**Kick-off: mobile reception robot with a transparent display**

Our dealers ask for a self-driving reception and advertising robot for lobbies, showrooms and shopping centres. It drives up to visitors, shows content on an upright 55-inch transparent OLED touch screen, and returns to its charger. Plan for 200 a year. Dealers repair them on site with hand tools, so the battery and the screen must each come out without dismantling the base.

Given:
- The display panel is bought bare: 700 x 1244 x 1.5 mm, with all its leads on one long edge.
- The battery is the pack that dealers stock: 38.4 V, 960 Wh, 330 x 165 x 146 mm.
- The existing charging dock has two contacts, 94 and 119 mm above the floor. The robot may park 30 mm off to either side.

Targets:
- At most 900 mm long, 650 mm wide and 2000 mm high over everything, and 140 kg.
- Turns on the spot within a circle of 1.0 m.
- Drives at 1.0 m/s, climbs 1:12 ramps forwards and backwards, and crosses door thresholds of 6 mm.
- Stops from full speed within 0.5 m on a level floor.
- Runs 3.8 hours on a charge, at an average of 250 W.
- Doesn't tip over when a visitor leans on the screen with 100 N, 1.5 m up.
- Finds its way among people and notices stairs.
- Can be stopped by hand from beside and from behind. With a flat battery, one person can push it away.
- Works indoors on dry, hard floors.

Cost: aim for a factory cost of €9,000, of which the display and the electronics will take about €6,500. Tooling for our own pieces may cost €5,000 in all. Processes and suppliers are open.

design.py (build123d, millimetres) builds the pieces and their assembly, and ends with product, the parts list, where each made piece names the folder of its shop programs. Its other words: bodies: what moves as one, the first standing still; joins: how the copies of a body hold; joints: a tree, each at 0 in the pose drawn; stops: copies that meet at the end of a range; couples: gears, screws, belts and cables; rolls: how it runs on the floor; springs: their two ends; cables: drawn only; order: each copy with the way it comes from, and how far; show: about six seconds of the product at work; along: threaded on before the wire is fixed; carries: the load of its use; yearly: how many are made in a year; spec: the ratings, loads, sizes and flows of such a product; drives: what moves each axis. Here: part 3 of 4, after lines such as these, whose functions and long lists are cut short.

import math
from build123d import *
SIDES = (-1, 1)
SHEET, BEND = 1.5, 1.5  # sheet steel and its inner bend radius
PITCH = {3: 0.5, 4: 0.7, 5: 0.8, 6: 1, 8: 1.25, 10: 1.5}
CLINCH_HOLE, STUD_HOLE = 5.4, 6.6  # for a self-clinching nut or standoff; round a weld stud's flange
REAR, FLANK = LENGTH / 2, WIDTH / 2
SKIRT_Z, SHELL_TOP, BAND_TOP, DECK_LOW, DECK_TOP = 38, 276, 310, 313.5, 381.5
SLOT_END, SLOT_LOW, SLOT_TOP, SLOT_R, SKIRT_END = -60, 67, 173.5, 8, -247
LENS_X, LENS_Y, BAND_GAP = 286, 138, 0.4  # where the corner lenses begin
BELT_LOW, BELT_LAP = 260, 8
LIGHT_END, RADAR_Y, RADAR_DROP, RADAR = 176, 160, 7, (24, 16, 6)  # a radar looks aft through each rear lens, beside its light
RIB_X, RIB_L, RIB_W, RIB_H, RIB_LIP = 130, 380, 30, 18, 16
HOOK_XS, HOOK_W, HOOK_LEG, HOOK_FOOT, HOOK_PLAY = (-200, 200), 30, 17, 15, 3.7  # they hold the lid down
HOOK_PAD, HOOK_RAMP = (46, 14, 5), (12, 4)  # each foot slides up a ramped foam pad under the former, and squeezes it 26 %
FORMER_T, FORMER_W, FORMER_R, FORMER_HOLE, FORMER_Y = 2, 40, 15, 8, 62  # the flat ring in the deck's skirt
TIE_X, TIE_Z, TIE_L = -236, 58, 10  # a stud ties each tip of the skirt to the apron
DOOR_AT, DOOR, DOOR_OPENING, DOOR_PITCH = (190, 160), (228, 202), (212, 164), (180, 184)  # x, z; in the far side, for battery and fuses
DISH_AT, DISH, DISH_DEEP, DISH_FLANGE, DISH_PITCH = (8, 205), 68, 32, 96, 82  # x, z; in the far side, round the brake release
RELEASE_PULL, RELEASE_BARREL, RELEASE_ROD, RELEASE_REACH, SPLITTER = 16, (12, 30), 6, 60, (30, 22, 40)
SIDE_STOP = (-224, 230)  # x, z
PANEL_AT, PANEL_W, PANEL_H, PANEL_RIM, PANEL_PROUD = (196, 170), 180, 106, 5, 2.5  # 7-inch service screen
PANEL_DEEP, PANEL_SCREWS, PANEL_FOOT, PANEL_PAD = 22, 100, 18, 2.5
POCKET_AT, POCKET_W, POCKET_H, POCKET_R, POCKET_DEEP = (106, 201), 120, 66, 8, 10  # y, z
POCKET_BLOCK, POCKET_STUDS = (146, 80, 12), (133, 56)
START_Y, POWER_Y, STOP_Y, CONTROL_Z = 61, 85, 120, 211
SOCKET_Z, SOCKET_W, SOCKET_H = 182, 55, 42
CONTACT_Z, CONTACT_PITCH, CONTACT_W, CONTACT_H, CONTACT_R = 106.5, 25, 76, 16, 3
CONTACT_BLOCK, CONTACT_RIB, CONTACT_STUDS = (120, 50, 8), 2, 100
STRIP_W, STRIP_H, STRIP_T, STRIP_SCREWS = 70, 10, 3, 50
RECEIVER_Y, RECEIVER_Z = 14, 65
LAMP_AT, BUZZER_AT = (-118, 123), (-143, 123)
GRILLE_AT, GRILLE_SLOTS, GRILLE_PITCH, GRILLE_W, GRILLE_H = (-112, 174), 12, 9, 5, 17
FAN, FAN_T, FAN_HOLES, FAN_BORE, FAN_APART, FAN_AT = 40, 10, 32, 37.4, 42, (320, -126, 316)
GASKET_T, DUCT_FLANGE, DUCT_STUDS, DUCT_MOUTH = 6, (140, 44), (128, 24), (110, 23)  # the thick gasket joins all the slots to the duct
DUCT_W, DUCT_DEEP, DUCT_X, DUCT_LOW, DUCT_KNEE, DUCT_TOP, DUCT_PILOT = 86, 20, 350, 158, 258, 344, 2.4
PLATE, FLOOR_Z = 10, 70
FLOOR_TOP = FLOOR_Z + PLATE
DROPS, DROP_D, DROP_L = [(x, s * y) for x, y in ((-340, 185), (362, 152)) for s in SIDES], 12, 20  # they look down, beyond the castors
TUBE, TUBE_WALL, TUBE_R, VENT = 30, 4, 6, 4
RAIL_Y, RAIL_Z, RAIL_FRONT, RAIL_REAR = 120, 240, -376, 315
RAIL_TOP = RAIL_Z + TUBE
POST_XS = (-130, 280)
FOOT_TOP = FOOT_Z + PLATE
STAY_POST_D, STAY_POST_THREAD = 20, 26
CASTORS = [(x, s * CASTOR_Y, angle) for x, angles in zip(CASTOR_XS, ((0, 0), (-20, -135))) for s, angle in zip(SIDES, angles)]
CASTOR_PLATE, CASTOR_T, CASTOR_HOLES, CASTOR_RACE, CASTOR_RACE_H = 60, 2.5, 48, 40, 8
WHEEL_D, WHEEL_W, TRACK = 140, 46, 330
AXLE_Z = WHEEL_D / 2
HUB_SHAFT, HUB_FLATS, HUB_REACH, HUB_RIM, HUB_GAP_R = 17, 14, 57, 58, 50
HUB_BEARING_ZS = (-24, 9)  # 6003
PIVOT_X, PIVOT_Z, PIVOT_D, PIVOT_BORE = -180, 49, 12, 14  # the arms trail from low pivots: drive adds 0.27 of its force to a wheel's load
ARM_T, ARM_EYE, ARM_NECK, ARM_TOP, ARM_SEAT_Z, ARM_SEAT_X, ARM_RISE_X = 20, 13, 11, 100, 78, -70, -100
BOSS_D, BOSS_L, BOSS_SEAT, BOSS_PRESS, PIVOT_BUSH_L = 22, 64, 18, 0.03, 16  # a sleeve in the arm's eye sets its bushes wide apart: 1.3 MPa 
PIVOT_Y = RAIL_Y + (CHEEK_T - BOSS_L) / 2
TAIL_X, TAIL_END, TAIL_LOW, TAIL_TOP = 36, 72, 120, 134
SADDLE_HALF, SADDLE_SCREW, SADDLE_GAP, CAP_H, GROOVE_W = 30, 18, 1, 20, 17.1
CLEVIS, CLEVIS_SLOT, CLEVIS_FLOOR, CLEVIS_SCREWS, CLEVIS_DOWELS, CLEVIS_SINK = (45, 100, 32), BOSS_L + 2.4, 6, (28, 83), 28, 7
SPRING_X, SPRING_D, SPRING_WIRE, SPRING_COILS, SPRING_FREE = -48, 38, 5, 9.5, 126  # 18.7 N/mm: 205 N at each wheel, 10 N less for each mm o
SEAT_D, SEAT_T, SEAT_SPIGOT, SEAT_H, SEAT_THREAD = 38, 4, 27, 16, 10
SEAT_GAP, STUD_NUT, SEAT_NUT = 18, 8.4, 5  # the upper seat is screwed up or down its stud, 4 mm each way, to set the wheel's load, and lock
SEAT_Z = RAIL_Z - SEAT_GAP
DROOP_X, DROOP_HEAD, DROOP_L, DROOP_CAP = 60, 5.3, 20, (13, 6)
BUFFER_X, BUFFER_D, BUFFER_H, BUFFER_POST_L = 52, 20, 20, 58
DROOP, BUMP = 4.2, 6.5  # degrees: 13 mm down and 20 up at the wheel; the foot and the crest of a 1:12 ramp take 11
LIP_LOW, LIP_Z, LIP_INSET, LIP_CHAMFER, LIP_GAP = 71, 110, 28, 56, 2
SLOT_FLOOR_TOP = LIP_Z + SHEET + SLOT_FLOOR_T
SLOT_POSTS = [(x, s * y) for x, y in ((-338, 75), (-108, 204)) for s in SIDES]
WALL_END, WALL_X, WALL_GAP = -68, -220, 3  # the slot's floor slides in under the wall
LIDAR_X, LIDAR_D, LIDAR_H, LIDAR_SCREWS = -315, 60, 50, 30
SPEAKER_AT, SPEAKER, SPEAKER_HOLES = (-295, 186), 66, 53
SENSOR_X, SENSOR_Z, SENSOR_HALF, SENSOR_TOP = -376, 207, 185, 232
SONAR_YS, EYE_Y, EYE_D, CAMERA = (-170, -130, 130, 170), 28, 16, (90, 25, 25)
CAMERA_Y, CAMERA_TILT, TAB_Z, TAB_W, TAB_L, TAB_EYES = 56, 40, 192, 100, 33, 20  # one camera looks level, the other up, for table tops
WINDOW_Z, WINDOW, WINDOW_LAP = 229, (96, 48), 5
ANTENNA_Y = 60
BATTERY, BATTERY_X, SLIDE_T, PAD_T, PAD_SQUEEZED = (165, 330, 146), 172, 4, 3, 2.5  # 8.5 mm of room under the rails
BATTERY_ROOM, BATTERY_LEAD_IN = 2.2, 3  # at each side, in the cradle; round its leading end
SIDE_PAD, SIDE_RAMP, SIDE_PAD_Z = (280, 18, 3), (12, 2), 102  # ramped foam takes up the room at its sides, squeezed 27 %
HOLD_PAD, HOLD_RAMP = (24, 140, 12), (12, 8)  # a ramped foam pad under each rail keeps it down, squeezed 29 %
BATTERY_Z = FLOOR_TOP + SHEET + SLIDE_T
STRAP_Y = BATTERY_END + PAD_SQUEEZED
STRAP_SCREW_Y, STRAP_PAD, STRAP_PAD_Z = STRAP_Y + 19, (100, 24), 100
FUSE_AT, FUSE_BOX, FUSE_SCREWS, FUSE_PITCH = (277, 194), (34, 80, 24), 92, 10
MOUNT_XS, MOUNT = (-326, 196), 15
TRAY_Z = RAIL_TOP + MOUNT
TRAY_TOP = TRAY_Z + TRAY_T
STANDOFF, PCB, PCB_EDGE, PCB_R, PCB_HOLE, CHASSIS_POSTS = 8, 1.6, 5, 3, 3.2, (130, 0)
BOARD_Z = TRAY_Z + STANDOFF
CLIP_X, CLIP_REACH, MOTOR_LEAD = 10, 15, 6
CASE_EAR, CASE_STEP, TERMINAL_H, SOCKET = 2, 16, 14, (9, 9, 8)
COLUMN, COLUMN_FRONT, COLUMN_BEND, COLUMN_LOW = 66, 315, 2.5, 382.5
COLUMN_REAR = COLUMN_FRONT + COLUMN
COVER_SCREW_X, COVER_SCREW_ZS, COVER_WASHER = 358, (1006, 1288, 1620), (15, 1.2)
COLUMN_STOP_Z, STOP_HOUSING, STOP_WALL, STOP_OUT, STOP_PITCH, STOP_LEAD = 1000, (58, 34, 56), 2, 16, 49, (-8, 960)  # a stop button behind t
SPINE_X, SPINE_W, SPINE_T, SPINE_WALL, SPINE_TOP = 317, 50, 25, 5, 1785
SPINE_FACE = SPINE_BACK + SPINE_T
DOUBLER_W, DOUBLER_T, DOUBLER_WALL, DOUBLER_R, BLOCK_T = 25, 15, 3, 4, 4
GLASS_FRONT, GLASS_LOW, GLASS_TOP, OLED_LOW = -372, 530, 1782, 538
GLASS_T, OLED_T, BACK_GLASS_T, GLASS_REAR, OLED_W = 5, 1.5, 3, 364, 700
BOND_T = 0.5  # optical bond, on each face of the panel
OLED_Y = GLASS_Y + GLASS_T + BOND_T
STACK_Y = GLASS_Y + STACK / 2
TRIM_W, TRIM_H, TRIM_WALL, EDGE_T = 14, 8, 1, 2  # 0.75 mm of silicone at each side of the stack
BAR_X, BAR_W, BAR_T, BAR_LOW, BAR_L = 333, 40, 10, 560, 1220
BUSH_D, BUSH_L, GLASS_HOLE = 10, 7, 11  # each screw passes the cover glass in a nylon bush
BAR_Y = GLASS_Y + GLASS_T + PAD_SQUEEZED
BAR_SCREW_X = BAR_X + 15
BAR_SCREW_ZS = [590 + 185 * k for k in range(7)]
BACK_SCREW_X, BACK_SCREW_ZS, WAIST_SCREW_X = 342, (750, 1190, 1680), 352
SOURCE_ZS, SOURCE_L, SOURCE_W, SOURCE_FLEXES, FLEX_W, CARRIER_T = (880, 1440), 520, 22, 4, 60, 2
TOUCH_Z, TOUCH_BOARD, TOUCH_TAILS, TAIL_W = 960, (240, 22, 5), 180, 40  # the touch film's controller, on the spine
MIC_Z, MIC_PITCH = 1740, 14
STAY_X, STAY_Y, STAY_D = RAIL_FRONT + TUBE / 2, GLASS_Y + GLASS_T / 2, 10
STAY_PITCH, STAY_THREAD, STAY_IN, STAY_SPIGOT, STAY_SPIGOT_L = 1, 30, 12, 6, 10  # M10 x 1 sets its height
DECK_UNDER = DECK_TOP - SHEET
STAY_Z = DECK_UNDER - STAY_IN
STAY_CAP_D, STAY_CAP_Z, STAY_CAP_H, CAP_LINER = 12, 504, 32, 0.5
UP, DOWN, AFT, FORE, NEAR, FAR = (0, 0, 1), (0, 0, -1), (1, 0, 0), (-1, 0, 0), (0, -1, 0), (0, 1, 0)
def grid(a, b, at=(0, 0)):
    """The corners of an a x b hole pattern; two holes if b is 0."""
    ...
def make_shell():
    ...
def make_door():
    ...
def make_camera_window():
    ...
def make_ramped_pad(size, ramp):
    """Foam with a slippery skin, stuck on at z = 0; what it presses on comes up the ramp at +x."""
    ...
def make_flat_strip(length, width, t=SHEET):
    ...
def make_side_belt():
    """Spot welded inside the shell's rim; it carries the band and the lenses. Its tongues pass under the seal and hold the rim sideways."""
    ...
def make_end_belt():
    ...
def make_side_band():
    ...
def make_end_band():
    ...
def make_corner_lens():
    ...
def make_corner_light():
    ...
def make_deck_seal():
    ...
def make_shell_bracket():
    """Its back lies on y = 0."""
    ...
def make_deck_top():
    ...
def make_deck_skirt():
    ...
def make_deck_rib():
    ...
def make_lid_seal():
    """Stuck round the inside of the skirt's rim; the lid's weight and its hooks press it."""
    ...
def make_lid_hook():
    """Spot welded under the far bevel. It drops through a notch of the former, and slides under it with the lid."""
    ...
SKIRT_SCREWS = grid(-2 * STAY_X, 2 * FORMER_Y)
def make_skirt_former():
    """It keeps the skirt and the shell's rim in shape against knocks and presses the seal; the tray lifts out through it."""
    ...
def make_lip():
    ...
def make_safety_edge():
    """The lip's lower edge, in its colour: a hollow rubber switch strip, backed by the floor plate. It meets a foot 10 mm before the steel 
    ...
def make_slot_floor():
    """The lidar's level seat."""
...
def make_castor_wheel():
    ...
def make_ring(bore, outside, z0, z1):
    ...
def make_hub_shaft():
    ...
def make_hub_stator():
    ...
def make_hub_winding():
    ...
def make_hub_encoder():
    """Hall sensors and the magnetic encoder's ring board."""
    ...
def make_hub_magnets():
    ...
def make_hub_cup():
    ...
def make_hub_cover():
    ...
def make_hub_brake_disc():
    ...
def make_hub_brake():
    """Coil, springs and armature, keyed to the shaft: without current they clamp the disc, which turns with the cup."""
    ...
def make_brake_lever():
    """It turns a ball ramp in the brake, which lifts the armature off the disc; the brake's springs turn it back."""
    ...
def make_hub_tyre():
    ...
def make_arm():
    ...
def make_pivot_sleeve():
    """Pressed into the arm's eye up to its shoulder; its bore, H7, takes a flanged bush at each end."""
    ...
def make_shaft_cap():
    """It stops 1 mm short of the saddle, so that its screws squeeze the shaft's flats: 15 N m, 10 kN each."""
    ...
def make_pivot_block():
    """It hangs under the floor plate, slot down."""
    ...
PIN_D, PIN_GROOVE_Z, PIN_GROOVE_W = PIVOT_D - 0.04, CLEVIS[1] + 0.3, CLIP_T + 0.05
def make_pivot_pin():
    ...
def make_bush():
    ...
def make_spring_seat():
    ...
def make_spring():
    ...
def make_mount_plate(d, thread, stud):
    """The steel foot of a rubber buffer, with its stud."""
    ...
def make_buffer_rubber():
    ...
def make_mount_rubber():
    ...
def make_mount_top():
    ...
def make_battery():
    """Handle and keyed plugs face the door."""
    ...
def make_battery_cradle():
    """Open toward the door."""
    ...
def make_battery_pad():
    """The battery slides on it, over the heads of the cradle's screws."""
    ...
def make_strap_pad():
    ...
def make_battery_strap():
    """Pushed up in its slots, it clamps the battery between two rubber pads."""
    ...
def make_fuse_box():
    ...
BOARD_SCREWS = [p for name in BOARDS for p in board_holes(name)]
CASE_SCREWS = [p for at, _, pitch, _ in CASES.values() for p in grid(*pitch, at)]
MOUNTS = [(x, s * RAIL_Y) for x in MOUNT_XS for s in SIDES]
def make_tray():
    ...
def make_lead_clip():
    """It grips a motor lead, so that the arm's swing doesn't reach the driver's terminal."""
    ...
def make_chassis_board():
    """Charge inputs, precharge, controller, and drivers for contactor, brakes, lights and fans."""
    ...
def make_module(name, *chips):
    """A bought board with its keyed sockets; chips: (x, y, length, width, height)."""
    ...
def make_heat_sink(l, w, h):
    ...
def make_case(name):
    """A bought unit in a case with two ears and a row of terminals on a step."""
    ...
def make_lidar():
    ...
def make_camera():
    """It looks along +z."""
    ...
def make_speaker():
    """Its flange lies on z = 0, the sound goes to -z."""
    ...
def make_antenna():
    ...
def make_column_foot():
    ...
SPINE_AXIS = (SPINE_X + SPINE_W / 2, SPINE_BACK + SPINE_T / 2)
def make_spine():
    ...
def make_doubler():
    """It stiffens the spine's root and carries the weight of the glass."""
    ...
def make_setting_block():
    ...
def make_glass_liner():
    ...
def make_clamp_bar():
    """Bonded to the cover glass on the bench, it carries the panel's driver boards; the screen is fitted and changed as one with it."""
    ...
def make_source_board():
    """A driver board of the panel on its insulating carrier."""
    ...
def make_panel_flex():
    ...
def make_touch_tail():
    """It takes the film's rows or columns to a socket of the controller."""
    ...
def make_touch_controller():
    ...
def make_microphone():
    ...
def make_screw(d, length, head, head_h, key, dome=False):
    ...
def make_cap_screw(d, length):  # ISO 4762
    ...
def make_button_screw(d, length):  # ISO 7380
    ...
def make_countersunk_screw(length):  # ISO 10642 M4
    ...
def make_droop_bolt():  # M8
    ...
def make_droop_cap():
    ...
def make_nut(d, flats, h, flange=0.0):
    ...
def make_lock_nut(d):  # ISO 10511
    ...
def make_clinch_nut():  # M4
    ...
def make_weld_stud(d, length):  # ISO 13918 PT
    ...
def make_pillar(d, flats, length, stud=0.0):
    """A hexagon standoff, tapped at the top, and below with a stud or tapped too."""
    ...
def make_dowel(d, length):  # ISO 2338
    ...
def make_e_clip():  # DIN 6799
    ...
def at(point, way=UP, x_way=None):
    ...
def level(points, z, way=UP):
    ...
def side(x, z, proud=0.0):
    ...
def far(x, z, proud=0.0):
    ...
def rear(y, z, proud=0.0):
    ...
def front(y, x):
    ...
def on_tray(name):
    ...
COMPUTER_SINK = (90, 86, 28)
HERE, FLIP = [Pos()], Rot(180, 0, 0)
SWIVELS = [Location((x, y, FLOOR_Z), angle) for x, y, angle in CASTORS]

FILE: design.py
HUBS = [at((0, s * TRACK / 2, AXLE_Z), (0, s, 0), (-s, 0, 0)) for s in SIDES]
HUB_BEARINGS = [hub * Pos(0, 0, z) for hub in HUBS for z in HUB_BEARING_ZS]
SPRINGS, DROOPS, BUFFERS = ([(x, s * RAIL_Y) for s in SIDES] for x in (SPRING_X, DROOP_X, BUFFER_X))
DROOP_TOP = PIVOT_Z + (TAIL_LOW - PIVOT_Z) / math.cos(math.radians(DROOP)) - (DROOP_X + DROOP_CAP[0] / 2 - PIVOT_X) * math.tan(math.radians(DROOP))
DROOP_BOLTS = level(DROOPS, DROOP_TOP - DROOP_CAP[1] - DROOP_HEAD)
RELEASE, DISH_SCREWS = far(*DISH_AT, DISH_FLOOR), grid(DISH_PITCH, DISH_PITCH, DISH_AT)
CAMERAS = [front(-CAMERA_Y, SENSOR_X + SHEET), TAB_FACE.offset(-SHEET).location]
CLAMP_SEATS = [at((BAR_SCREW_X, SPINE_FACE - SPINE_WALL, z), NEAR) for z in BAR_SCREW_ZS]
PIVOT_SCREW_Z = FLOOR_Z - CLEVIS[2] + CLEVIS_SINK
CAP_Z = AXLE_Z - SADDLE_GAP / 2
SPEAKER_SCREWS = [p for middle in SPEAKERS for p in grid(SPEAKER_HOLES, SPEAKER_HOLES, middle)]
BELT_Z, BAND_Z = (BELT_LOW + BAND_TOP) / 2, (SHELL_TOP + BAND_GAP + BAND_TOP) / 2
CORNER_WAYS = [(i, j) for i in SIDES for j in SIDES]
CORNERS = [at((0, 0, BAND_Z), (0, 0, i * j), (i, 0, 0)) for i, j in CORNER_WAYS]
POCKET_STUD_PLACES, BLOCK_STUD_PLACES = grid(*POCKET_STUDS, POCKET_AT), grid(CONTACT_STUDS, 0, (0, CONTACT_Z))
FAN_STUD_PLACES, DOOR_SCREWS = grid(*DUCT_STUDS, GRILLE_AT), grid(*DOOR_PITCH, DOOR_AT)
FANS = [at((FAN_AT[0] - FAN_T, y, z), AFT, FAR) for y, z in FAN_PLACES]
SLEEVES = [rear(y, CONTACT_Z + z, CONTACT_RIB - STRIP_T - SHEET) * FLIP for y, z in TERMINALS]
TIES = [at((TIE_X, s * (FLANK - SHEET), TIE_Z), (0, -s, 0), AFT) for s in SIDES]
POCKET_BACK, BLOCK_BACK, BUTTON_DEEP = -SHEET - POCKET_BLOCK[2], -SHEET - CONTACT_BLOCK[2], 22
RAIL_INSIDE = RAIL_Z + TUBE_WALL
DOUBLER_AT = (SPINE_X + DOUBLER_W / 2, SPINE_FACE + DOUBLER_T / 2)
COLUMN_STOP = at((COLUMN_REAR + STOP_OUT, 0, COLUMN_STOP_Z), UP, FAR)
BACK_ROOM = COLUMN / 2 - SHEET - BAR_Y - BAR_T
BACK_PILLARS = [(WAIST_SCREW_X, SPINE_FACE, WAIST_SCREW_Z), *((BACK_SCREW_X, BAR_Y + BAR_T, z) for z in BACK_SCREW_ZS)]

PLACES = {
    # frame
    "Floor plate": HERE,
    "Post": [Pos(x, s * RAIL_Y, FLOOR_TOP) for x in POST_XS for s in SIDES],
    "Rail": [Pos(0, s * RAIL_Y, RAIL_Z + TUBE / 2) for s in SIDES],
    "Cross rail": [Pos(STAY_X, 0, RAIL_Z + TUBE / 2)],
    "Stay post": [Pos(STAY_X, STAY_Y, RAIL_TOP)],
    "Skirt post": level(SKIRT_SCREWS[:2], RAIL_TOP),
    "Buffer post": level(BUFFERS, RAIL_Z, DOWN),
    "Column seat": HERE,
    "Rail plug": [at((x, s * RAIL_Y, RAIL_Z + TUBE / 2), way, FAR) for s in SIDES for x, way in ((RAIL_FRONT, FORE), (RAIL_REAR, AFT))],
    "Earth screw": level([EARTH_AT], FLOOR_TOP),
    # castors
    "Castor plate": [Pos(x, y, FLOOR_Z) for x, y, _ in CASTORS],
    "Castor fork": SWIVELS,
    "Castor wheel": SWIVELS,
    "Castor screw": level(CASTOR_SCREWS, FLOOR_TOP),
    "Castor nut": level(CASTOR_SCREWS, FLOOR_Z - CASTOR_T, DOWN),
    "Apron": HERE,
    "Apron screw": level(APRON_SCREWS, FLOOR_Z - SHEET, DOWN),
    "Tie nut": [tie * Pos(0, 0, SHEET) for tie in TIES],
    # suspension
    "Pivot dowel": level(PIVOT_DOWELS, FLOOR_Z - 5),
    "Pivot block": level([(PIVOT_X, s * PIVOT_Y) for s in SIDES], FLOOR_Z, DOWN),
    "Pivot screw": level(PIVOT_SCREWS, PIVOT_SCREW_Z, DOWN),
    "Pivot pin": [at((PIVOT_X, s * (PIVOT_Y - CLEVIS[1] / 2), PIVOT_Z), (0, s, 0)) for s in SIDES],
    "Pivot clip": [at((PIVOT_X, s * (PIVOT_Y - CLEVIS[1] / 2 + PIN_GROOVE_Z), PIVOT_Z), (0, s, 0), UP) for s in SIDES],
    "Arm": [Pos(0, s * RAIL_Y, 0) for s in SIDES],
    "Pivot sleeve": [at((PIVOT_X, s * (PIVOT_Y + BOSS_L / 2), PIVOT_Z), (0, -s, 0)) for s in SIDES],
    "Arm bush": [at((PIVOT_X, s * PIVOT_Y + k * BOSS_L / 2, PIVOT_Z), (0, k, 0)) for s in SIDES for k in SIDES],
    "Shaft cap": [Pos(0, s * RAIL_Y, CAP_Z) for s in SIDES],
    "Cap screw": level([p for s in SIDES for p in grid(2 * SADDLE_SCREW, 0, (0, s * RAIL_Y))], CAP_Z - CAP_H, DOWN),
    "Spring seat": level(SPRINGS, ARM_TOP) + level(SPRINGS, SEAT_Z, DOWN),
    "Spring": level(SPRINGS, ARM_TOP + SEAT_T),
    "Lower seat screw": level(SPRINGS, ARM_SEAT_Z, DOWN),
    "Upper seat screw": level(SPRINGS, RAIL_INSIDE),
    "Stud nut": level(SPRINGS, RAIL_Z, DOWN),
    "Seat lock nut": level(SPRINGS, SEAT_Z),
    "Droop bolt": DROOP_BOLTS,
    "Droop cap": DROOP_BOLTS,
    "Droop nut": level(DROOPS, FLOOR_TOP),
    "Buffer foot": level(BUFFERS, RAIL_Z - BUFFER_POST_L, DOWN),
    "Buffer rubber": level(BUFFERS, RAIL_Z - BUFFER_POST_L, DOWN),
    # hub motors
    "Hub shaft": HUBS,
    "Hub stator": HUBS,
    "Hub winding": HUBS,
    "Hub encoder": HUBS,
    "Hub bearing inner ring": HUB_BEARINGS,
    "Hub bearing outer ring": HUB_BEARINGS,
    "Hub magnets": HUBS,
    "Hub cup": HUBS,
    "Hub cover": HUBS,
    "Hub tyre": HUBS,
    "Hub brake disc": HUBS,
    "Hub brake": HUBS,
    "Brake lever": HUBS,
    # brake release
    "Dish nut": [far(x, z, -SHEET) * FLIP for x, z in DISH_SCREWS],
    "Release dish": [far(*DISH_AT)],
    "Dish screw": [far(x, z, SHEET) for x, z in DISH_SCREWS],
    "Release body": [RELEASE],
    "Release handle": [RELEASE],
    "Release nut": [RELEASE * Pos(0, 0, -SHEET - 3)],
    "Release splitter": [RELEASE],
    # sensors round the base
    "Safety edge": HERE,
    "Drop sensor": level(DROPS, FLOOR_Z, DOWN),
    "Drop sensor nut": level(DROPS, FLOOR_TOP),
    "Rear radar": [rear(s * RADAR_Y, BAND_Z - RADAR_DROP, -SHEET) * FLIP for s in SIDES],
    "Camera window": [at((SHEET - REAR, CAMERA_Y, WINDOW_Z), AFT, FAR)],
    # lidar slot
    "Lip": HERE,
    "Slot floor": HERE,
    "Slot post": level(SLOT_POSTS, FLOOR_TOP),

    "Slot floor screw": level(SLOT_POSTS, SLOT_FLOOR_TOP),
    "Slot post screw": level(SLOT_POSTS, FLOOR_Z, DOWN),
    "Lidar": [Pos(LIDAR_X, 0, SLOT_FLOOR_TOP)],
    "Lidar screw": level(grid(LIDAR_SCREWS, LIDAR_SCREWS, (LIDAR_X, 0)), LIP_Z, DOWN),
    "Slot wall": HERE,
    "Slot ceiling": HERE,
    "Sensor bracket": HERE,
    "Hanger": level(HANGERS, CEILING_TOP),
    "Ceiling screw": level(HANGERS, SLOT_TOP, DOWN),
    "Hanger screw": level(HANGERS, RAIL_INSIDE),
    "Camera": CAMERAS,
    "Camera screw": [camera * Pos(x, y, SHEET) for camera in CAMERAS for x, y in grid(EYE_Y - 6, 0)],
    "Ultrasonic unit": [front(y, SENSOR_X) for y in SONAR_YS],
    "Ultrasonic nut": [front(y, SENSOR_X + SHEET + 3) for y in SONAR_YS],
    "Speaker": level(SPEAKERS, CEILING_TOP),
    "Speaker screw": level(SPEAKER_SCREWS, SLOT_TOP, DOWN),
    "Speaker nut": level(SPEAKER_SCREWS, CEILING_TOP + 2),
    "Antenna": [at((WALL_X - SHEET / 2, s * ANTENNA_Y, ANTENNA_Z), FORE, FAR) for s in SIDES],
    # battery
    "Battery cradle": [Pos(BATTERY_X, 0, FLOOR_TOP)],
    "Cradle screw": level(CRADLE_SCREW_PLACES, FLOOR_TOP + SHEET),
    "Battery pad": [Pos(BATTERY_X, 0, FLOOR_TOP + SHEET)],
    "Battery": [Pos(BATTERY_X, 0, BATTERY_Z)],
    "Side pad": [at((BATTERY_X + s * (BATTERY[0] / 2 + BATTERY_ROOM), 0, SIDE_PAD_Z), (-s, 0, 0), FAR) for s in SIDES],
    "Hold-down pad": [at((BATTERY_X, s * RAIL_Y, RAIL_Z), DOWN, FAR) for s in SIDES],
    "Strap pad": [at((BATTERY_X, s * STRAP_Y, STRAP_PAD_Z), (0, -s, 0), AFT) for s in SIDES],
    "Battery strap": HERE,
    "Strap screw": level(STRAP_SCREWS, FLOOR_TOP + SHEET),
    "Fuse box": [Pos(*FUSE_AT, FLOOR_TOP)],
    "Fuse box screw": level(FUSE_SCREW_PLACES, FLOOR_TOP + CASE_EAR),
    # electronics tray
    "Mount foot": level(MOUNTS, RAIL_TOP),
    "Mount rubber": level(MOUNTS, RAIL_TOP),
    "Mount top": level(MOUNTS, RAIL_TOP),
    "Tray": HERE,
    "Tray screw": level(MOUNTS, TRAY_TOP),
    "Lead clip": level([(CLIP_X, s * RAIL_Y) for s in SIDES], RAIL_Z, DOWN),
    "Board standoff": level(BOARD_SCREWS, TRAY_Z),
    "Board screw": level(BOARD_SCREWS, BOARD_Z + PCB),
    "Tray nut": level(CASE_SCREWS, TRAY_Z, DOWN),
    "Case screw": level(CASE_SCREWS, TRAY_TOP + CASE_EAR),
    "Chassis board": on_tray("Chassis board"),
    "Navigation computer": on_tray("Navigation computer"),
    "Computer heat sink": [on_tray("Navigation computer")[0] * Pos(0, 10, PCB + 3)],
    "Computer fan": [on_tray("Navigation computer")[0] * Pos(0, 10, PCB + 3 + COMPUTER_SINK[2])],
    "Media board": on_tray("Media board"),
    "Media heat sink": [on_tray("Media board")[0] * Pos(0, 5, PCB + 3)],
    "Timing board": on_tray("Timing board"),
    "Audio amplifier": on_tray("Audio amplifier"),
    "Gyroscope": on_tray("Gyroscope"),
    "Servo driver": on_tray("Servo driver"),
    "Panel converter": on_tray("Panel converter"),
    "Computer converter": on_tray("Computer converter"),
    "Contactor": on_tray("Contactor"),
    "Safety relay": on_tray("Safety relay"),
    # shell
    "Shell": HERE,
    "Side belt": [at((0, s * (FLANK - SHEET), BELT_Z), (0, -s, 0), (s, 0, 0)) for s in SIDES],
    "End belt": [at((s * (REAR - SHEET), 0, BELT_Z), (-s, 0, 0), FAR) for s in SIDES],
    "Shell bracket": [Location((*p, FLOOR_TOP), angle) for p, angle in BRACKETS],
    "Bracket nut": level(SHELL_SCREWS, FLOOR_TOP + SHEET),
    "Shell washer": level(SHELL_SCREWS, FLOOR_Z, DOWN),
    "Shell screw": level(SHELL_SCREWS, FLOOR_Z - 0.8, DOWN),
    "Tie stud": TIES,
    "Door nut": [far(x, z, -SHEET) * FLIP for x, z in DOOR_SCREWS],
    "Door": [far(*DOOR_AT)],
    "Door screw": [far(x, z, SHEET) for x, z in DOOR_SCREWS],
    "Side band": [at((0, s * FLANK, BAND_Z), (0, -s, 0), AFT) for s in SIDES],
    "End band": [at((s * REAR, 0, BAND_Z), (-s, 0, 0), FAR) for s in SIDES],
    "Corner lens": CORNERS,
    "Corner light": CORNERS,
    "Deck seal": [Pos(0, 0, BAND_TOP)],
    "Stop guard": [side(*SIDE_STOP)],
    "Side stop body": [side(*SIDE_STOP, 1)],
    "Side stop head": [side(*SIDE_STOP, 1)],
    "Side stop nut": [side(*SIDE_STOP, -SHEET - 6)],
    "Side stop contacts": [side(*SIDE_STOP, 1)],
    "Service screen": [side(*PANEL_AT)],
    "Service glass": [side(*PANEL_AT)],
    "Screen bracket": [side(*PANEL_AT)],
    "Screen pad": [side(*PANEL_AT) * p for p in level(grid(PANEL_W + PANEL_FOOT, 15), -SHEET - PANEL_PAD, DOWN)],
    "Screen screw": [side(*PANEL_AT) * p for p in level(grid(PANEL_SCREWS, 0), -PANEL_DEEP - SHEET, DOWN)],
    "Pocket stud": [rear(y, z, -SHEET) * FLIP for y, z in POCKET_STUD_PLACES],
    "Block stud": [rear(y, z, -SHEET) * FLIP for y, z in BLOCK_STUD_PLACES],
    "Fan stud": [rear(y, z, -SHEET) * FLIP for y, z in FAN_STUD_PLACES],
    "Control pocket": [rear(*POCKET_AT, -SHEET)],
    "Pocket nut": [rear(y, z, POCKET_BACK) * FLIP for y, z in POCKET_STUD_PLACES],
    "Rear stop body": [rear(STOP_Y, CONTROL_Z, -POCKET_DEEP)],
    "Rear stop head": [rear(STOP_Y, CONTROL_Z, -POCKET_DEEP)],
    "Rear stop nut": [rear(STOP_Y, CONTROL_Z, POCKET_BACK - 6)],
    "Rear stop contacts": [rear(STOP_Y, CONTROL_Z, -POCKET_DEEP)],
    "Power button": [rear(POWER_Y, CONTROL_Z, -POCKET_DEEP)],
    "Power nut": [rear(POWER_Y, CONTROL_Z, POCKET_BACK - 3)],
    "Start button": [rear(START_Y, CONTROL_Z, -POCKET_DEEP)],
    "Start nut": [rear(START_Y, CONTROL_Z, POCKET_BACK - 3)],
    "Charge socket": [rear(0, SOCKET_Z)],
    "Contact block": [rear(0, CONTACT_Z, -SHEET)],
    "Block nut": [rear(y, z, BLOCK_BACK) * FLIP for y, z in BLOCK_STUD_PLACES],
    "Dock contact": [rear(0, CONTACT_Z - s * CONTACT_PITCH / 2, CONTACT_RIB - STRIP_T - SHEET) for s in SIDES],
    "Contact screw": [rear(y, z, BLOCK_BACK) * FLIP for y, z in grid(STRIP_SCREWS, CONTACT_PITCH, (0, CONTACT_Z))],
    "Terminal sleeve": SLEEVES,
    "Dock lug": [sleeve * Pos(0, 0, SLEEVE_L) for sleeve in SLEEVES],
    "Terminal washer": [sleeve * Pos(0, 0, SLEEVE_L + LUG_T) for sleeve in SLEEVES],
    "Terminal screw": [sleeve * Pos(0, 0, SLEEVE_L + LUG_T + 0.5) for sleeve in SLEEVES],
    "Dock receiver": [rear(s * RECEIVER_Y, RECEIVER_Z) for s in SIDES],
    "Receiver nut": [rear(s * RECEIVER_Y, RECEIVER_Z, -SHEET - 3) for s in SIDES],
    "Charge lamp": [rear(*LAMP_AT)],
    "Lamp nut": [rear(*LAMP_AT, -SHEET - 3)],
    "Fan gasket": [rear(*GRILLE_AT, -SHEET) * FLIP],
    "Duct back": HERE,
    "Duct side": [Pos(0, FAN_AT[1] + s * (DUCT_W - SHEET) / 2, 0) for s in SIDES],
    "Duct front": HERE,
    "Fan frame": FANS,
    "Fan rotor": FANS,
    "Fan screw": [at((FAN_AT[0] - FAN_T, y, z), FORE, FAR) for y, z in FAN_SCREWS],
    "Fan nut": [rear(y, z, -2 * SHEET - GASKET_T) * FLIP for y, z in FAN_STUD_PLACES],
    # column root and deck
    "Foot dowel": level(FOOT_DOWELS, RAIL_TOP + 1),
    "Column foot": HERE,
    "Spine": HERE,
    "Doubler": [Pos(*DOUBLER_AT, FOOT_TOP)],
    "Short skirt post": level(SKIRT_SCREWS[2:], FOOT_TOP),
    "Foot bolt": level(FOOT_BOLTS, FOOT_TOP),
    "Deck top": HERE,
    "Deck skirt": HERE,
    "Deck rib": [Pos(s * RIB_X, 0, DECK_UNDER) for s in SIDES],
    "Lid hook": [Location((x, 0, 0), 90 - 90 * s) for x in HOOK_XS for s in SIDES],
    "Hook pad": [at((x - HOOK_RAMP[0] / 2, s * (FLANK - FORMER_W + 1 + HOOK_PAD[1] / 2), DECK_LOW), DOWN, FORE) for x in HOOK_XS for s in SIDES],
    "Lid seal": HERE,
    "Skirt former": HERE,
    "Skirt washer": level(SKIRT_SCREWS, DECK_LOW + FORMER_T),
    "Skirt screw": level(SKIRT_SCREWS, DECK_LOW + FORMER_T + 1.6),
    "Stay": [Pos(STAY_X, STAY_Y, STAY_Z)],
    "Stay nut": [Pos(STAY_X, STAY_Y, DECK_TOP)],
    "Stay cap": [Pos(STAY_X, STAY_Y, STAY_CAP_Z)],
    "Cap liner": [Pos(STAY_X, STAY_Y, STAY_CAP_Z + STAY_CAP_H)],
    # screen
    "Setting block": [Pos(*DOUBLER_AT, GLASS_LOW - BLOCK_T)],
    "Glass liner": [at((BAR_SCREW_X, y, z), way, UP) for y, way in ((SPINE_FACE, FAR), (BAR_Y, NEAR)) for z in BAR_SCREW_ZS],
    "Cover glass": HERE,
    "Touch tail": [Pos(0, 0, TOUCH_Z + s * TOUCH_TAILS / 2) for s in SIDES],
    "Touch controller": [at((SPINE_X + SPINE_W, SPINE_AXIS[1], TOUCH_Z), AFT, UP)],
    "OLED panel": HERE,
    "Optical bond": [Pos(0, y, 0) for y in (OLED_Y - BOND_T, OLED_Y + OLED_T)],
    "Panel flex": [Pos(0, 0, z + SOURCE_L * ((k + 0.5) / SOURCE_FLEXES - 0.5)) for z in SOURCE_ZS for k in range(SOURCE_FLEXES)],
    "Source board": [Pos(0, 0, z) for z in SOURCE_ZS],
    "Back glass": HERE,
    "Top trim": [at((GLASS_FRONT - EDGE_T + TRIM_L / 2, STACK_Y, GLASS_TOP + TRIM_WALL), DOWN, AFT)],
    "Edge trim": [Pos(GLASS_FRONT - EDGE_T / 2, STACK_Y, OLED_LOW)],
    "Glass bush": [at((BAR_SCREW_X, BAR_Y, z), NEAR) for z in BAR_SCREW_ZS],
    "Clamp bar": HERE,
    "Clamp washer": CLAMP_SEATS,
    "Clamp screw": [seat * Pos(0, 0, 1) for seat in CLAMP_SEATS],
    "Microphone": [at((MIC_X, BAR_Y + BAR_T, MIC_Z), FAR, AFT)],
    # column casing
    "Back pillar": [at(point, FAR) for point in BACK_PILLARS],
    "Column cover": HERE,
    "Column cap": HERE,
    "Stop housing": [COLUMN_STOP],
    "Housing screw": [at((COLUMN_REAR - SHEET, y, z), FORE, FAR) for y, z in HOUSING_SCREWS],
    "Column stop body": [COLUMN_STOP],
    "Column stop head": [COLUMN_STOP],
    "Column stop nut": [COLUMN_STOP * Pos(0, 0, -STOP_WALL - 6)],
    "Column stop contacts": [COLUMN_STOP],
    "Cover washer": [at((COVER_SCREW_X, -COLUMN / 2, z), NEAR) for z in COVER_SCREW_ZS],
    "Cover screw": [at((COVER_SCREW_X, -COLUMN / 2 - COVER_WASHER[1], z), NEAR) for z in COVER_SCREW_ZS],
    "Column back": HERE,
    "Column cheek": HERE,
    "Back screw": [at((x, y + BACK_ROOM + SHEET, z), FAR) for x, y, z in BACK_PILLARS],
}


def placed(name, piece):
    return [place * piece for place in PLACES[name]]


def copies(*names):
    return [f"{name}-{k + 1}" for name in names for k in range(len(PLACES[name]))]


def share(k, of, *names):
    """The kth of several equal shares of each piece's copies."""
    return [copy for name in names for copy in copies(name)[k * len(PLACES[name]) // of:(k + 1) * len(PLACES[name]) // of]]


if __name__ == "__main__":
    assembly = Compound(children=[
        *placed("Floor plate", make_floor_plate()),  # Floor plate
        *placed("Post", make_post()),  # Post
        *placed("Rail", make_rail()),  # Rail
        *placed("Cross rail", make_cross_rail()),  # Cross rail
        *placed("Stay post", make_stay_post()),  # Stay post
        *placed("Skirt post", make_skirt_post()),  # Skirt post
        *placed("Buffer post", make_buffer_post()),  # Buffer post
        *placed("Column seat", make_column_seat()),  # Column seat
        *placed("Rail plug", make_rail_plug()),  # Rail plug
        *placed("Earth screw", make_button_screw(5, 8)),  # Earth screw
        *placed("Castor plate", make_castor_plate()),  # Castor plate
        *placed("Castor fork", make_castor_fork()),  # Castor fork
        *placed("Castor wheel", make_castor_wheel()),  # Castor wheel
        *placed("Castor screw", make_cap_screw(6, 20)),  # Castor screw
        *placed("Castor nut", make_lock_nut(6)),  # Castor nut
        *placed("Apron", make_apron()),  # Apron
        *placed("Apron screw", make_button_screw(4, 8)),  # Apron screw
        *placed("Tie nut", make_nut(4, 7, 4.6, 10)),  # Tie nut
        *placed("Pivot dowel", make_dowel(PIVOT_DOWEL, 14)),  # Pivot dowel
        *placed("Pivot block", make_pivot_block()),  # Pivot block
        *placed("Pivot screw", make_cap_screw(6, 35)),  # Pivot screw
        *placed("Pivot pin", make_pivot_pin()),  # Pivot pin
        *placed("Pivot clip", make_e_clip()),  # Pivot clip
        *placed("Arm", make_arm()),  # Arm
        *placed("Pivot sleeve", make_pivot_sleeve()),  # Pivot sleeve
        *placed("Arm bush", make_bush()),  # Arm bush
        *placed("Shaft cap", make_shaft_cap()),  # Shaft cap
        *placed("Cap screw", make_cap_screw(8, 35)),  # Cap screw
        *placed("Spring seat", make_spring_seat()),  # Spring seat
        *placed("Spring", make_spring()),  # Spring
        *placed("Lower seat screw", make_cap_screw(SEAT_THREAD, 40)),  # Lower seat screw
        *placed("Upper seat screw", make_cap_screw(SEAT_THREAD, 40)),  # Upper seat screw
        *placed("Stud nut", make_nut(SEAT_THREAD, 16, STUD_NUT)),  # Stud nut
        *placed("Seat lock nut", make_nut(SEAT_THREAD, 16, SEAT_NUT)),  # Seat lock nut
        *placed("Droop bolt", make_droop_bolt()),  # Droop bolt
        *placed("Droop cap", make_droop_cap()),  # Droop cap
        *placed("Droop nut", make_nut(8, 13, 4)),  # Droop nut
        *placed("Buffer foot", make_mount_plate(BUFFER_D, 6, 9)),  # Buffer foot
        *placed("Buffer rubber", make_buffer_rubber()),  # Buffer rubber
        *placed("Hub shaft", make_hub_shaft()),  # Hub shaft
        *placed("Hub stator", make_hub_stator()),  # Hub stator
        *placed("Hub winding", make_hub_winding()),  # Hub winding
        *placed("Hub encoder", make_hub_encoder()),  # Hub encoder
        *placed("Hub bearing inner ring", make_ring(HUB_SHAFT, 22.8, 0, 10)),  # Hub bearing inner ring
        *placed("Hub bearing outer ring", make_ring(22.9, 35, 0, 10)),  # Hub bearing outer ring
        *placed("Hub magnets", make_hub_magnets()),  # Hub magnets
        *placed("Hub cup", make_hub_cup()),  # Hub cup
        *placed("Hub cover", make_hub_cover()),  # Hub cover
        *placed("Hub tyre", make_hub_tyre()),  # Hub tyre
        *placed("Hub brake disc", make_hub_brake_disc()),  # Hub brake disc
        *placed("Hub brake", make_hub_brake()),  # Hub brake
        *placed("Brake lever", make_brake_lever()),  # Brake lever
        *placed("Dish nut", make_clinch_nut()),  # Dish nut
        *placed("Release dish", make_release_dish()),  # Release dish
        *placed("Dish screw", make_button_screw(4, 6)),  # Dish screw
        *placed("Release body", make_release_body()),  # Release body
        *placed("Release handle", make_release_handle()),  # Release handle
        *placed("Release nut", make_nut(RELEASE_BARREL[0], 14, 3)),  # Release nut
        *placed("Release splitter", make_release_splitter()),  # Release splitter
        *placed("Safety edge", make_safety_edge()),  # Safety edge
        *placed("Drop sensor", make_panel_unit(DROP_D, DROP_L, 15, 3)),  # Drop sensor
        *placed("Drop sensor nut", make_nut(DROP_D, 14, 3)),  # Drop sensor nut
        *placed("Rear radar", make_flat_strip(*RADAR)),  # Rear radar
        *placed("Camera window", make_camera_window()),  # Camera window
        *placed("Lip", make_lip()),  # Lip
        *placed("Slot floor", make_slot_floor()),  # Slot floor
        *placed("Slot post", make_pillar(4, 7, LIP_Z - FLOOR_TOP)),  # Slot post
        *placed("Slot floor screw", make_countersunk_screw(12)),  # Slot floor screw
        *placed("Slot post screw", make_button_screw(4, 16)),  # Slot post screw
        *placed("Lidar", make_lidar()),  # Lidar
        *placed("Lidar screw", make_button_screw(3, 12)),  # Lidar screw
        *placed("Slot wall", make_slot_wall()),  # Slot wall
        *placed("Slot ceiling", make_slot_ceiling()),  # Slot ceiling
        *placed("Sensor bracket", make_sensor_bracket()),  # Sensor bracket
        *placed("Hanger", make_pillar(5, 8, RAIL_Z - CEILING_TOP)),  # Hanger
        *placed("Ceiling screw", make_button_screw(5, 10)),  # Ceiling screw
        *placed("Hanger screw", make_cap_screw(5, 12)),  # Hanger screw
        *placed("Camera", make_camera()),  # Camera
        *placed("Camera screw", make_button_screw(3, 6)),  # Camera screw
        *placed("Ultrasonic unit", make_panel_unit(16, 24, 19, 5)),  # Ultrasonic unit
        *placed("Ultrasonic nut", make_nut(16, 19, 3)),  # Ultrasonic nut
        *placed("Speaker", make_speaker()),  # Speaker
        *placed("Speaker screw", make_button_screw(3, 8)),  # Speaker screw
        *placed("Speaker nut", make_lock_nut(3)),  # Speaker nut
        *placed("Antenna", make_antenna()),  # Antenna
        *placed("Battery cradle", make_battery_cradle()),  # Battery cradle
        *placed("Cradle screw", make_button_screw(4, 8)),  # Cradle screw
        *placed("Battery pad", make_battery_pad()),  # Battery pad
        *placed("Battery", make_battery()),  # Battery
        *placed("Side pad", make_ramped_pad(SIDE_PAD, SIDE_RAMP)),  # Side pad
        *placed("Hold-down pad", make_ramped_pad(HOLD_PAD, HOLD_RAMP)),  # Hold-down pad
        *placed("Strap pad", make_strap_pad()),  # Strap pad
        *placed("Battery strap", make_battery_strap()),  # Battery strap
        *placed("Strap screw", make_cap_screw(5, 10)),  # Strap screw
        *placed("Fuse box", make_fuse_box()),  # Fuse box
        *placed("Fuse box screw", make_button_screw(4, 10)),  # Fuse box screw
        *placed("Mount foot", make_mount_plate(MOUNT, 4, 10)),  # Mount foot
        *placed("Mount rubber", make_mount_rubber()),  # Mount rubber
        *placed("Mount top", make_mount_top()),  # Mount top
        *placed("Tray", make_tray()),  # Tray
        *placed("Tray screw", make_button_screw(4, 8)),  # Tray screw
        *placed("Lead clip", make_lead_clip()),  # Lead clip
        *placed("Board standoff", make_ring(3, CLINCH_HOLE, 0, STANDOFF)),  # Board standoff
        *placed("Board screw", make_button_screw(3, 6)),  # Board screw
        *placed("Tray nut", make_clinch_nut()),  # Tray nut
        *placed("Case screw", make_button_screw(4, 8)),  # Case screw
        *placed("Chassis board", make_chassis_board()),  # Chassis board
        *placed("Navigation computer", make_module("Navigation computer", (0, 10, 40, 40, 3), (-62, 20, 8, 72, 28), (20, 68, 80, 22, 4))),  # Navigation computer
        *placed("Computer heat sink", make_heat_sink(*COMPUTER_SINK)),  # Computer heat sink
        *placed("Computer fan", make_computer_fan()),  # Computer fan
        *placed("Media board", make_module("Media board", (0, 5, 22, 22, 3), (-30, 12, 12, 14, 1.5), (-30, 32, 12, 14, 1.5), (25, 36, 18, 16, 3))),  # Media board
        *placed("Media heat sink", make_heat_sink(38, 38, 12)),  # Media heat sink
        *placed("Timing board", make_module("Timing board", (0, 5, 28, 28, 3), (30, -20, 12, 12, 6), (-28, 20, 12, 14, 1.5), (32, 22, 12, 14, 1.5))),  # Timing board
        *placed("Audio amplifier", make_module("Audio amplifier", (2, -6, 12, 12, 6), (16, -4, 8, 8, 12))),  # Audio amplifier
        *placed("Gyroscope", make_module("Gyroscope", (6, 0, 14, 14, 6))),  # Gyroscope
        *placed("Servo driver", make_case("Servo driver")),  # Servo driver
        *placed("Panel converter", make_case("Panel converter")),  # Panel converter
        *placed("Computer converter", make_case("Computer converter")),  # Computer converter
        *placed("Contactor", make_case("Contactor")),  # Contactor
        *placed("Safety relay", make_case("Safety relay")),  # Safety relay
        *placed("Shell", make_shell()),  # Shell
        *placed("Side belt", make_side_belt()),  # Side belt
        *placed("End belt", make_end_belt()),  # End belt
        *placed("Shell bracket", make_shell_bracket()),  # Shell bracket
        *placed("Bracket nut", make_clinch_nut()),  # Bracket nut
        *placed("Shell washer", make_ring(4.3, 9, 0, 0.8)),  # Shell washer
        *placed("Shell screw", make_button_screw(4, 16)),  # Shell screw
        *placed("Tie stud", make_weld_stud(4, TIE_L)),  # Tie stud
        *placed("Door nut", make_clinch_nut()),  # Door nut
        *placed("Door", make_door()),  # Door
        *placed("Door screw", make_button_screw(4, 6)),  # Door screw
        *placed("Side band", make_side_band()),  # Side band
        *placed("End band", make_end_band()),  # End band
        *placed("Corner lens", make_corner_lens()),  # Corner lens
        *placed("Corner light", make_corner_light()),  # Corner light
        *placed("Deck seal", make_deck_seal()),  # Deck seal
        *placed("Stop guard", make_stop_guard()),  # Stop guard
        *placed("Side stop body", make_stop_body()),  # Side stop body
        *placed("Side stop head", make_stop_head(30, 31)),  # Side stop head
        *placed("Side stop nut", make_nut(22, 27, 6)),  # Side stop nut
        *placed("Side stop contacts", make_stop_contacts()),  # Side stop contacts
        *placed("Service screen", make_service_screen()),  # Service screen
        *placed("Service glass", make_service_glass()),  # Service glass
        *placed("Screen bracket", make_screen_bracket()),  # Screen bracket
        *placed("Screen pad", make_screen_pad()),  # Screen pad
        *placed("Screen screw", make_button_screw(4, 8)),  # Screen screw
        *placed("Pocket stud", make_weld_stud(4, 20)),  # Pocket stud
        *placed("Block stud", make_weld_stud(4, 16)),  # Block stud
        *placed("Fan stud", make_weld_stud(3, 12)),  # Fan stud
        *placed("Control pocket", make_control_pocket()),  # Control pocket
        *placed("Pocket nut", make_nut(4, 7, 4.6, 10)),  # Pocket nut
        *placed("Rear stop body", make_stop_body()),  # Rear stop body
        *placed("Rear stop head", make_stop_head(40, 38.5)),  # Rear stop head
        *placed("Rear stop nut", make_nut(22, 27, 6)),  # Rear stop nut
        *placed("Rear stop contacts", make_stop_contacts()),  # Rear stop contacts
        *placed("Power button", make_panel_unit(19, BUTTON_DEEP, 24, 5, 6)),  # Power button
        *placed("Power nut", make_nut(19, 22, 3)),  # Power nut
        *placed("Start button", make_panel_unit(12, BUTTON_DEEP, 15, 3, 3)),  # Start button
        *placed("Start nut", make_nut(12, 14, 3)),  # Start nut
        *placed("Charge socket", make_charge_socket()),  # Charge socket
        *placed("Contact block", make_contact_block()),  # Contact block
        *placed("Block nut", make_nut(4, 7, 4.6, 10)),  # Block nut
        *placed("Dock contact", make_dock_contact()),  # Dock contact
        *placed("Contact screw", make_button_screw(3, 10)),  # Contact screw
        *placed("Terminal sleeve", make_ring(3.2, 6, 0, SLEEVE_L)),  # Terminal sleeve
        *placed("Dock lug", make_dock_lug()),  # Dock lug
        *placed("Terminal washer", make_ring(3.2, 7, 0, 0.5)),  # Terminal washer
        *placed("Terminal screw", make_button_screw(3, 12)),  # Terminal screw
        *placed("Dock receiver", make_panel_unit(16, BUTTON_DEEP, 18, 1.5)),  # Dock receiver
        *placed("Receiver nut", make_nut(16, 19, 3)),  # Receiver nut
        *placed("Charge lamp", make_panel_unit(8, BUTTON_DEEP, 10, 1.5)),  # Charge lamp
        *placed("Lamp nut", make_nut(8, 11, 3)),  # Lamp nut
        *placed("Fan gasket", make_fan_gasket()),  # Fan gasket
        *placed("Duct back", make_duct_back()),  # Duct back
        *placed("Duct side", make_duct_side()),  # Duct side
        *placed("Duct front", make_duct_front()),  # Duct front
        *placed("Fan frame", make_fan_frame()),  # Fan frame
        *placed("Fan rotor", make_fan_rotor()),  # Fan rotor
        *placed("Fan screw", make_screw(2.9, 16, 5.5, 2.4, 2, dome=True)),  # Fan screw
        *placed("Fan nut", make_lock_nut(3)),  # Fan nut
        *placed("Foot dowel", make_dowel(FOOT_DOWEL, 20)),  # Foot dowel
        *placed("Column foot", make_column_foot()),  # Column foot
        *placed("Spine", make_spine()),  # Spine
        *placed("Doubler", make_doubler()),  # Doubler
        *placed("Short skirt post", make_short_skirt_post()),  # Short skirt post
        *placed("Foot bolt", make_cap_screw(10, 20)),  # Foot bolt
        *placed("Deck top", make_deck_top()),  # Deck top
        *placed("Deck skirt", make_deck_skirt()),  # Deck skirt
        *placed("Deck rib", make_deck_rib()),  # Deck rib
        *placed("Lid hook", make_lid_hook()),  # Lid hook
        *placed("Hook pad", make_ramped_pad(HOOK_PAD, HOOK_RAMP)),  # Hook pad
        *placed("Lid seal", make_lid_seal()),  # Lid seal
        *placed("Skirt former", make_skirt_former()),  # Skirt former
        *placed("Skirt washer", make_ring(6.4, 12, 0, 1.6)),  # Skirt washer
        *placed("Skirt screw", make_cap_screw(6, 12)),  # Skirt screw
        *placed("Stay", make_stay()),  # Stay
        *placed("Stay nut", make_nut(STAY_D, 14, 3)),  # Stay nut
        *placed("Stay cap", make_stay_cap()),  # Stay cap
        *placed("Cap liner", make_cap_liner()),  # Cap liner
        *placed("Setting block", make_setting_block()),  # Setting block
        *placed("Glass liner", make_glass_liner()),  # Glass liner
        *placed("Cover glass", make_cover_glass()),  # Cover glass
        *placed("Touch tail", make_touch_tail()),  # Touch tail
        *placed("Touch controller", make_touch_controller()),  # Touch controller
        *placed("OLED panel", make_oled_panel()),  # OLED panel
        *placed("Optical bond", make_optical_bond()),  # Optical bond
        *placed("Panel flex", make_panel_flex()),  # Panel flex

        *placed("Source board", make_source_board()),  # Source board
        *placed("Back glass", make_back_glass()),  # Back glass
        *placed("Top trim", make_top_trim()),  # Top trim
        *placed("Edge trim", make_edge_trim()),  # Edge trim
        *placed("Glass bush", make_ring(5.2, BUSH_D, 0, BUSH_L)),  # Glass bush
        *placed("Clamp bar", make_clamp_bar()),  # Clamp bar
        *placed("Clamp washer", make_ring(5.3, 10, 0, 1)),  # Clamp washer
        *placed("Clamp screw", make_cap_screw(5, 25)),  # Clamp screw
        *placed("Microphone", make_microphone()),  # Microphone
        *placed("Back pillar", make_pillar(4, 7, BACK_ROOM, 8)),  # Back pillar
        *placed("Column cover", make_column_cover()),  # Column cover
        *placed("Column cap", make_column_cap()),  # Column cap
        *placed("Stop housing", make_stop_housing()),  # Stop housing
        *placed("Housing screw", make_button_screw(4, 8)),  # Housing screw
        *placed("Column stop body", make_stop_body()),  # Column stop body
        *placed("Column stop head", make_stop_head(30, 31)),  # Column stop head
        *placed("Column stop nut", make_nut(22, 27, 6)),  # Column stop nut
        *placed("Column stop contacts", make_stop_contacts()),  # Column stop contacts
        *placed("Cover washer", make_ring(5.3, COVER_WASHER[0], 0, COVER_WASHER[1])),  # Cover washer
        *placed("Cover screw", make_button_screw(5, 10)),  # Cover screw
        *placed("Column back", make_column_back()),  # Column back
        *placed("Column cheek", make_column_cheek()),  # Column cheek
        *placed("Back screw", make_button_screw(4, 8)),  # Back screw
    ])

# ---------------------------------------------------------------- pieces

S235, C45, DC01, EPDM = "mild steel S235", "steel C45", "steel DC01", "rubber EPDM"
AL5052, AL6061, AL6063 = "aluminium 5052-H32", "aluminium 6061-T6", "aluminium 6063-T6"
SILVER, BLACK, RED = "#c4c5c6 paint", "black paint", "#c8161d plastic"
CASTOR = "swivel castor, top plate 60 x 60, 50 x 25 polyurethane, 80 kg"
HUB = "brushless servo hub motor 5.5 inch, 36 V 150 W, 5 N m, with Hall sensors, encoder and spring-applied brake of 6 N m with hand release"
PULL = "twist-lock T-handle pull control, 16 mm stroke, with splitter, two Bowden cables and a switch, 2 NC"
STOP_BOLT = "stop bolt M8 x 20 with bonded polyurethane cap"
BUFFER, RUBBER_MOUNT = "conical rubber bump stop 20 x 20, stud M6", "anti-vibration bobbin 15 x 15, M4 male and female"
COMPUTER, MEDIA = "Mini-ITX computer module with 128 GB drive and cooler, 12 V 20 W", "four-core media board module, 2 GB, 16 GB, 12 V 6 W"
SMALL_STOP, LARGE_STOP = (f"all-red mushroom emergency stop switch, 22 mm barrel, {d} mm head, latching, 2 NC" for d in (30, 40))
SERVICE, AXIAL_FAN = "7-inch panel-mount display module, 12 V 4 W", "axial fan 40 x 40 x 10, 12 V 1 W, 11 m3/h"
OLED = "55-inch transparent OLED display panel, 1920 x 1080, with its driver boards, 24 V 180 W"
TOUCH_GLASS = "tempered cover glass 5 mm, drilled, with laminated ten-point touch film and its tails"


def tapped(d, places, z0, z1, pitch=None):
    return [{"male": False, "d": d, "pitch": pitch or PITCH[d], "from": [x, y, z0], "to": [x, y, z1]} for x, y in places]


def stud(d, z0, z1, pitch=None):
    return [{**thread, "male": True} for thread in tapped(d, [(0, 0)], z0, z1, pitch)]


def made(material, finish, threads=None):
    return {"material": material, "finish": finish, **({"threads": threads} if threads else {})}


def bought(what, material, finish, grams, threads=None):
    return {"bought": what, "grams": grams, **made(material, finish, threads)}


def standard(size):
    return {"bought": size}


def standoff(d, length, male=0):
    threads = tapped(d, [(0, 0)], length, length - 2.5 * d) + (stud(d, 0, -male) if male else tapped(d, [(0, 0)], 0, 2.5 * d))
    return bought(f"hexagon standoff M{d} x {length:g}" + (f" + {male}" if male else ""), "zinc steel", "zinc steel", round(0.018 * d * d * length), threads)


def panel_nut(d, pitch=1):
    return bought(f"panel nut M{d} x {pitch}", "brass", "nickel", round(0.16 * d, 1), tapped(d, [(0, 0)], 0, 3, pitch))


def weld_stud(d, length):
    return bought(f"weld stud M{d} x {length}, ISO 13918 PT, steel 4.8, copper plated", S235, "copper plated steel", round(0.0065 * d * d * length, 1), stud(d, 2, length))


FLANGE_NUT = bought("serrated flange nut M4, class 8, zinc plated", "steel, class 8", "zinc steel", 1.5, tapped(4, [(0, 0)], 0, 4.6))

PIECES = {
    # frame
    "Floor plate": made(S235, BLACK),
    "Post": made(S235, BLACK),
    "Rail": made(S235, BLACK),
    "Cross rail": made(S235, BLACK),
    "Stay post": made(S235, BLACK, tapped(STAY_D, [(0, 0)], STAY_POST_L, STAY_POST_L - STAY_POST_THREAD, STAY_PITCH)),
    "Skirt post": made(S235, BLACK),
    "Buffer post": made(S235, BLACK),
    "Column seat": made(S235, BLACK),
    "Rail plug": bought("ribbed insert for square tube 30 x 30 x 4", "ldpe", "black plastic", 5),
    "Earth screw": standard("ISO7380 M5x8"),
    # castors
    "Castor plate": bought(CASTOR, "zinc steel", "zinc steel", 110),
    "Castor fork": bought(CASTOR, "zinc steel", "zinc steel", 120),
    "Castor wheel": bought(CASTOR, "polyurethane", "black plastic", 55),
    "Castor screw": standard("ISO4762 M6x20"),
    "Castor nut": standard("ISO7040 M6"),
    "Apron": made(DC01, SILVER),
    "Apron screw": standard("ISO7380 M4x8"),
    "Tie nut": FLANGE_NUT,
    # suspension
    "Pivot dowel": standard("ISO2338 5x14"),
    "Pivot block": made(AL6061, "aluminium"),
    "Pivot screw": standard("ISO4762 M6x35"),
    "Pivot pin": made("stainless steel 303", "stainless steel"),
    "Pivot clip": standard("DIN6799 9"),
    "Arm": made(S235, "zinc steel"),
    "Pivot sleeve": made(C45, "zinc steel"),
    "Arm bush": bought("flanged wrapped plain bush 12 x 14 x 17, flange 20, steel-backed bronze with PTFE, ISO 3547", "bronze", "bronze", 6),
    "Shaft cap": made(C45, "zinc steel"),
    "Cap screw": standard("ISO4762 M8x35"),
    "Spring seat": made(AL6061, "aluminium", tapped(SEAT_THREAD, [(0, 0)], 0, SEAT_H)),
    "Spring": made("spring steel", "blackened steel"),
    "Lower seat screw": standard("ISO4762 M10x40"),
    "Upper seat screw": standard("ISO4762 M10x40"),
    "Stud nut": standard("ISO4032 M10"),
    "Seat lock nut": standard("ISO4035 M10"),
    "Droop bolt": bought(STOP_BOLT, "zinc steel", "zinc steel", 13, stud(8, 0, -DROOP_L)),
    "Droop cap": bought(STOP_BOLT, "polyurethane rubber", "black rubber", 1),
    "Droop nut": standard("ISO4035 M8"),
    "Buffer foot": bought(BUFFER, "zinc steel", "zinc steel", 7, stud(6, 0, -9)),
    "Buffer rubber": bought(BUFFER, "rubber", "black rubber", 6),
    # hub motors
    "Hub shaft": bought(HUB, "steel", "steel", 150),
    "Hub stator": bought(HUB, "electrical steel", "dark grey steel", 850),
    "Hub winding": bought(HUB, "copper", "copper", 145),
    "Hub encoder": bought(HUB, "FR4", "green plastic", 20),
    "Hub bearing inner ring": bought(HUB, "bearing steel", "steel", 12),
    "Hub bearing outer ring": bought(HUB, "bearing steel", "steel", 27),
    "Hub magnets": bought(HUB, "neodymium magnet", "nickel", 140),
    "Hub cup": bought(HUB, "steel", "black paint", 750),
    "Hub cover": bought(HUB, "aluminium", "black paint", 120),
    "Hub tyre": bought(HUB, "rubber", "black rubber", 260),
    "Hub brake disc": bought(HUB, "steel", "steel", 80),
    "Hub brake": bought(HUB, "steel", "black paint", 620),
    "Brake lever": bought(HUB, "steel", "zinc steel", 25),
    # brake release
    "Dish nut": standard("CLINCH M4"),
    "Release dish": bought("recessed steel dish 96 x 96 x 32 with a 12 mm hole, powder coated", "steel", SILVER, 200),
    "Dish screw": standard("ISO7380 M4x6"),
    "Release body": bought(PULL, "zinc steel", "zinc steel", 25, stud(RELEASE_BARREL[0], 0, -12, 1)),
    "Release handle": bought(PULL, "pa6", "#d9b310 plastic", 15),
    "Release nut": panel_nut(RELEASE_BARREL[0]),
    "Release splitter": bought(PULL, "pa6", "black plastic", 40),
    # sensors round the base
    "Safety edge": bought("self-adhesive pressure-sensitive safety edge 14 x 9.5, 1080 long, mitred, with 8k2 end resistor", EPDM, "#55565a rubber", 95),
    "Drop sensor": bought("time-of-flight drop sensor M12, I2C, 12 V 0.2 W", "pbt", "black plastic", 6, stud(DROP_D, -2, -DROP_L, 1)),
    "Drop sensor nut": panel_nut(DROP_D),
    "Rear radar": bought("60 GHz obstacle radar module, 80 degrees, I2C, 12 V 0.2 W, on foam tape", "FR4", "white plastic", 4),
    "Camera window": made("acrylic", "clear"),
    # lidar slot
    "Lip": made(DC01, "#55565a paint"),
    "Slot floor": made(AL5052, SILVER),
    "Slot post": standoff(4, LIP_Z - FLOOR_TOP),
    "Slot floor screw": standard("ISO10642 M4x12"),
    "Slot post screw": standard("ISO7380 M4x16"),
    "Lidar": bought("lidar 905 nm, 25 m, 260 degrees, 12 V 3 W", "aluminium", "black plastic", 220, tapped(3, grid(LIDAR_SCREWS, LIDAR_SCREWS), 0, 8)),
    "Lidar screw": standard("ISO7380 M3x12"),
    "Slot wall": made(DC01, BLACK),
    "Slot ceiling": made(DC01, BLACK),
    "Sensor bracket": made(DC01, BLACK),
    "Hanger": standoff(5, RAIL_Z - CEILING_TOP),
    "Ceiling screw": standard("ISO7380 M5x10"),
    "Hanger screw": standard("ISO4762 M5x12"),
    "Camera": bought("stereo depth camera, USB 5 V 2 W", "aluminium", "black plastic", 75, tapped(3, grid(EYE_Y - 6, 0), 0, -7)),
    "Camera screw": standard("ISO7380 M3x6"),
    "Ultrasonic unit": bought("ultrasonic sensor M16, 5 V 0.1 W", "pbt", "black plastic", 14, stud(16, 0, -20, 1)),
    "Ultrasonic nut": panel_nut(16),
    "Speaker": bought("full-range loudspeaker 66 x 66 x 34, 4 ohm, 5 W", "zinc steel", "black paint", 138),
    "Speaker screw": standard("ISO7380 M3x8"),
    "Speaker nut": standard("ISO10511 M3"),
    "Antenna": bought("adhesive on-metal antenna 2.4 and 5 GHz", "abs", "black plastic", 9),
    # battery
    "Battery cradle": made(DC01, BLACK),
    "Cradle screw": standard("ISO7380 M4x8"),
    "Battery pad": made("ABS", "black plastic"),
    "Battery": bought("LiFePO4 battery pack 38.4 V 25 Ah, 960 Wh, 330 x 165 x 146, with handle, BMS protection, thermistor, separate charge port, switch input and charge gauge on CAN", "steel", "#2a4f9a paint", 9800),
    "Side pad": bought("self-adhesive EPDM foam strip 18 x 3 with a PE slip skin, 280 long, one end bevelled", "foam rubber", "black rubber", 2),
    "Hold-down pad": bought("self-adhesive bevelled EPDM foam strip 24 x 12 with a PE slip skin, 140 long", "foam rubber", "black rubber", 5),
    "Strap pad": made(EPDM, "black rubber"),
    "Battery strap": made(DC01, BLACK),
    "Strap screw": standard("ISO4762 M5x10"),
    "Fuse box": bought("fuse box 58 V with minus bar: fuses 30, 10, 10, 3 and 3 A", "pa6", "#b5261e plastic", 110),
    "Fuse box screw": standard("ISO7380 M4x10"),
    # electronics tray
    "Mount foot": bought(RUBBER_MOUNT, "zinc steel", "zinc steel", 2.9, stud(4, 0, -10)),
    "Mount rubber": bought(RUBBER_MOUNT, "rubber", "black rubber", 2.4),
    "Mount top": bought(RUBBER_MOUNT, "zinc steel", "zinc steel", 2.3, tapped(4, [(0, 0)], MOUNT, MOUNT - 8)),
    "Tray": made(AL5052, "aluminium"),
    "Tray screw": standard("ISO7380 M4x8"),
    "Lead clip": bought("self-adhesive stand-off cable mount with its tie", "pa6", "black plastic", 1.3),
    "Board standoff": bought("self-clinching standoff M3 x 8, heavy body 5.4", "zinc steel", "zinc steel", 1, tapped(3, [(0, 0)], STANDOFF, 0)),
    "Board screw": standard("ISO7380 M3x6"),
    "Tray nut": standard("CLINCH M4"),
    "Case screw": standard("ISO7380 M4x8"),
    "Chassis board": made("FR4", "green plastic"),
    "Navigation computer": bought(COMPUTER, "FR4", "green plastic", 420),
    "Computer heat sink": bought(COMPUTER, "aluminium", "aluminium", 260),
    "Computer fan": bought(COMPUTER, "pbt", "black plastic", 15),
    "Media board": bought(MEDIA, "FR4", "green plastic", 110),
    "Media heat sink": bought(MEDIA, "aluminium", "aluminium", 22),
    "Timing board": bought("OLED timing board module with HDMI input, 24 V 8 W", "FR4", "green plastic", 95),
    "Audio amplifier": bought("audio amplifier module 2 x 5 W, 12 V 1 W", "FR4", "green plastic", 25),
    "Gyroscope": bought("single-axis gyroscope module, 5 V 0.2 W", "FR4", "green plastic", 14),
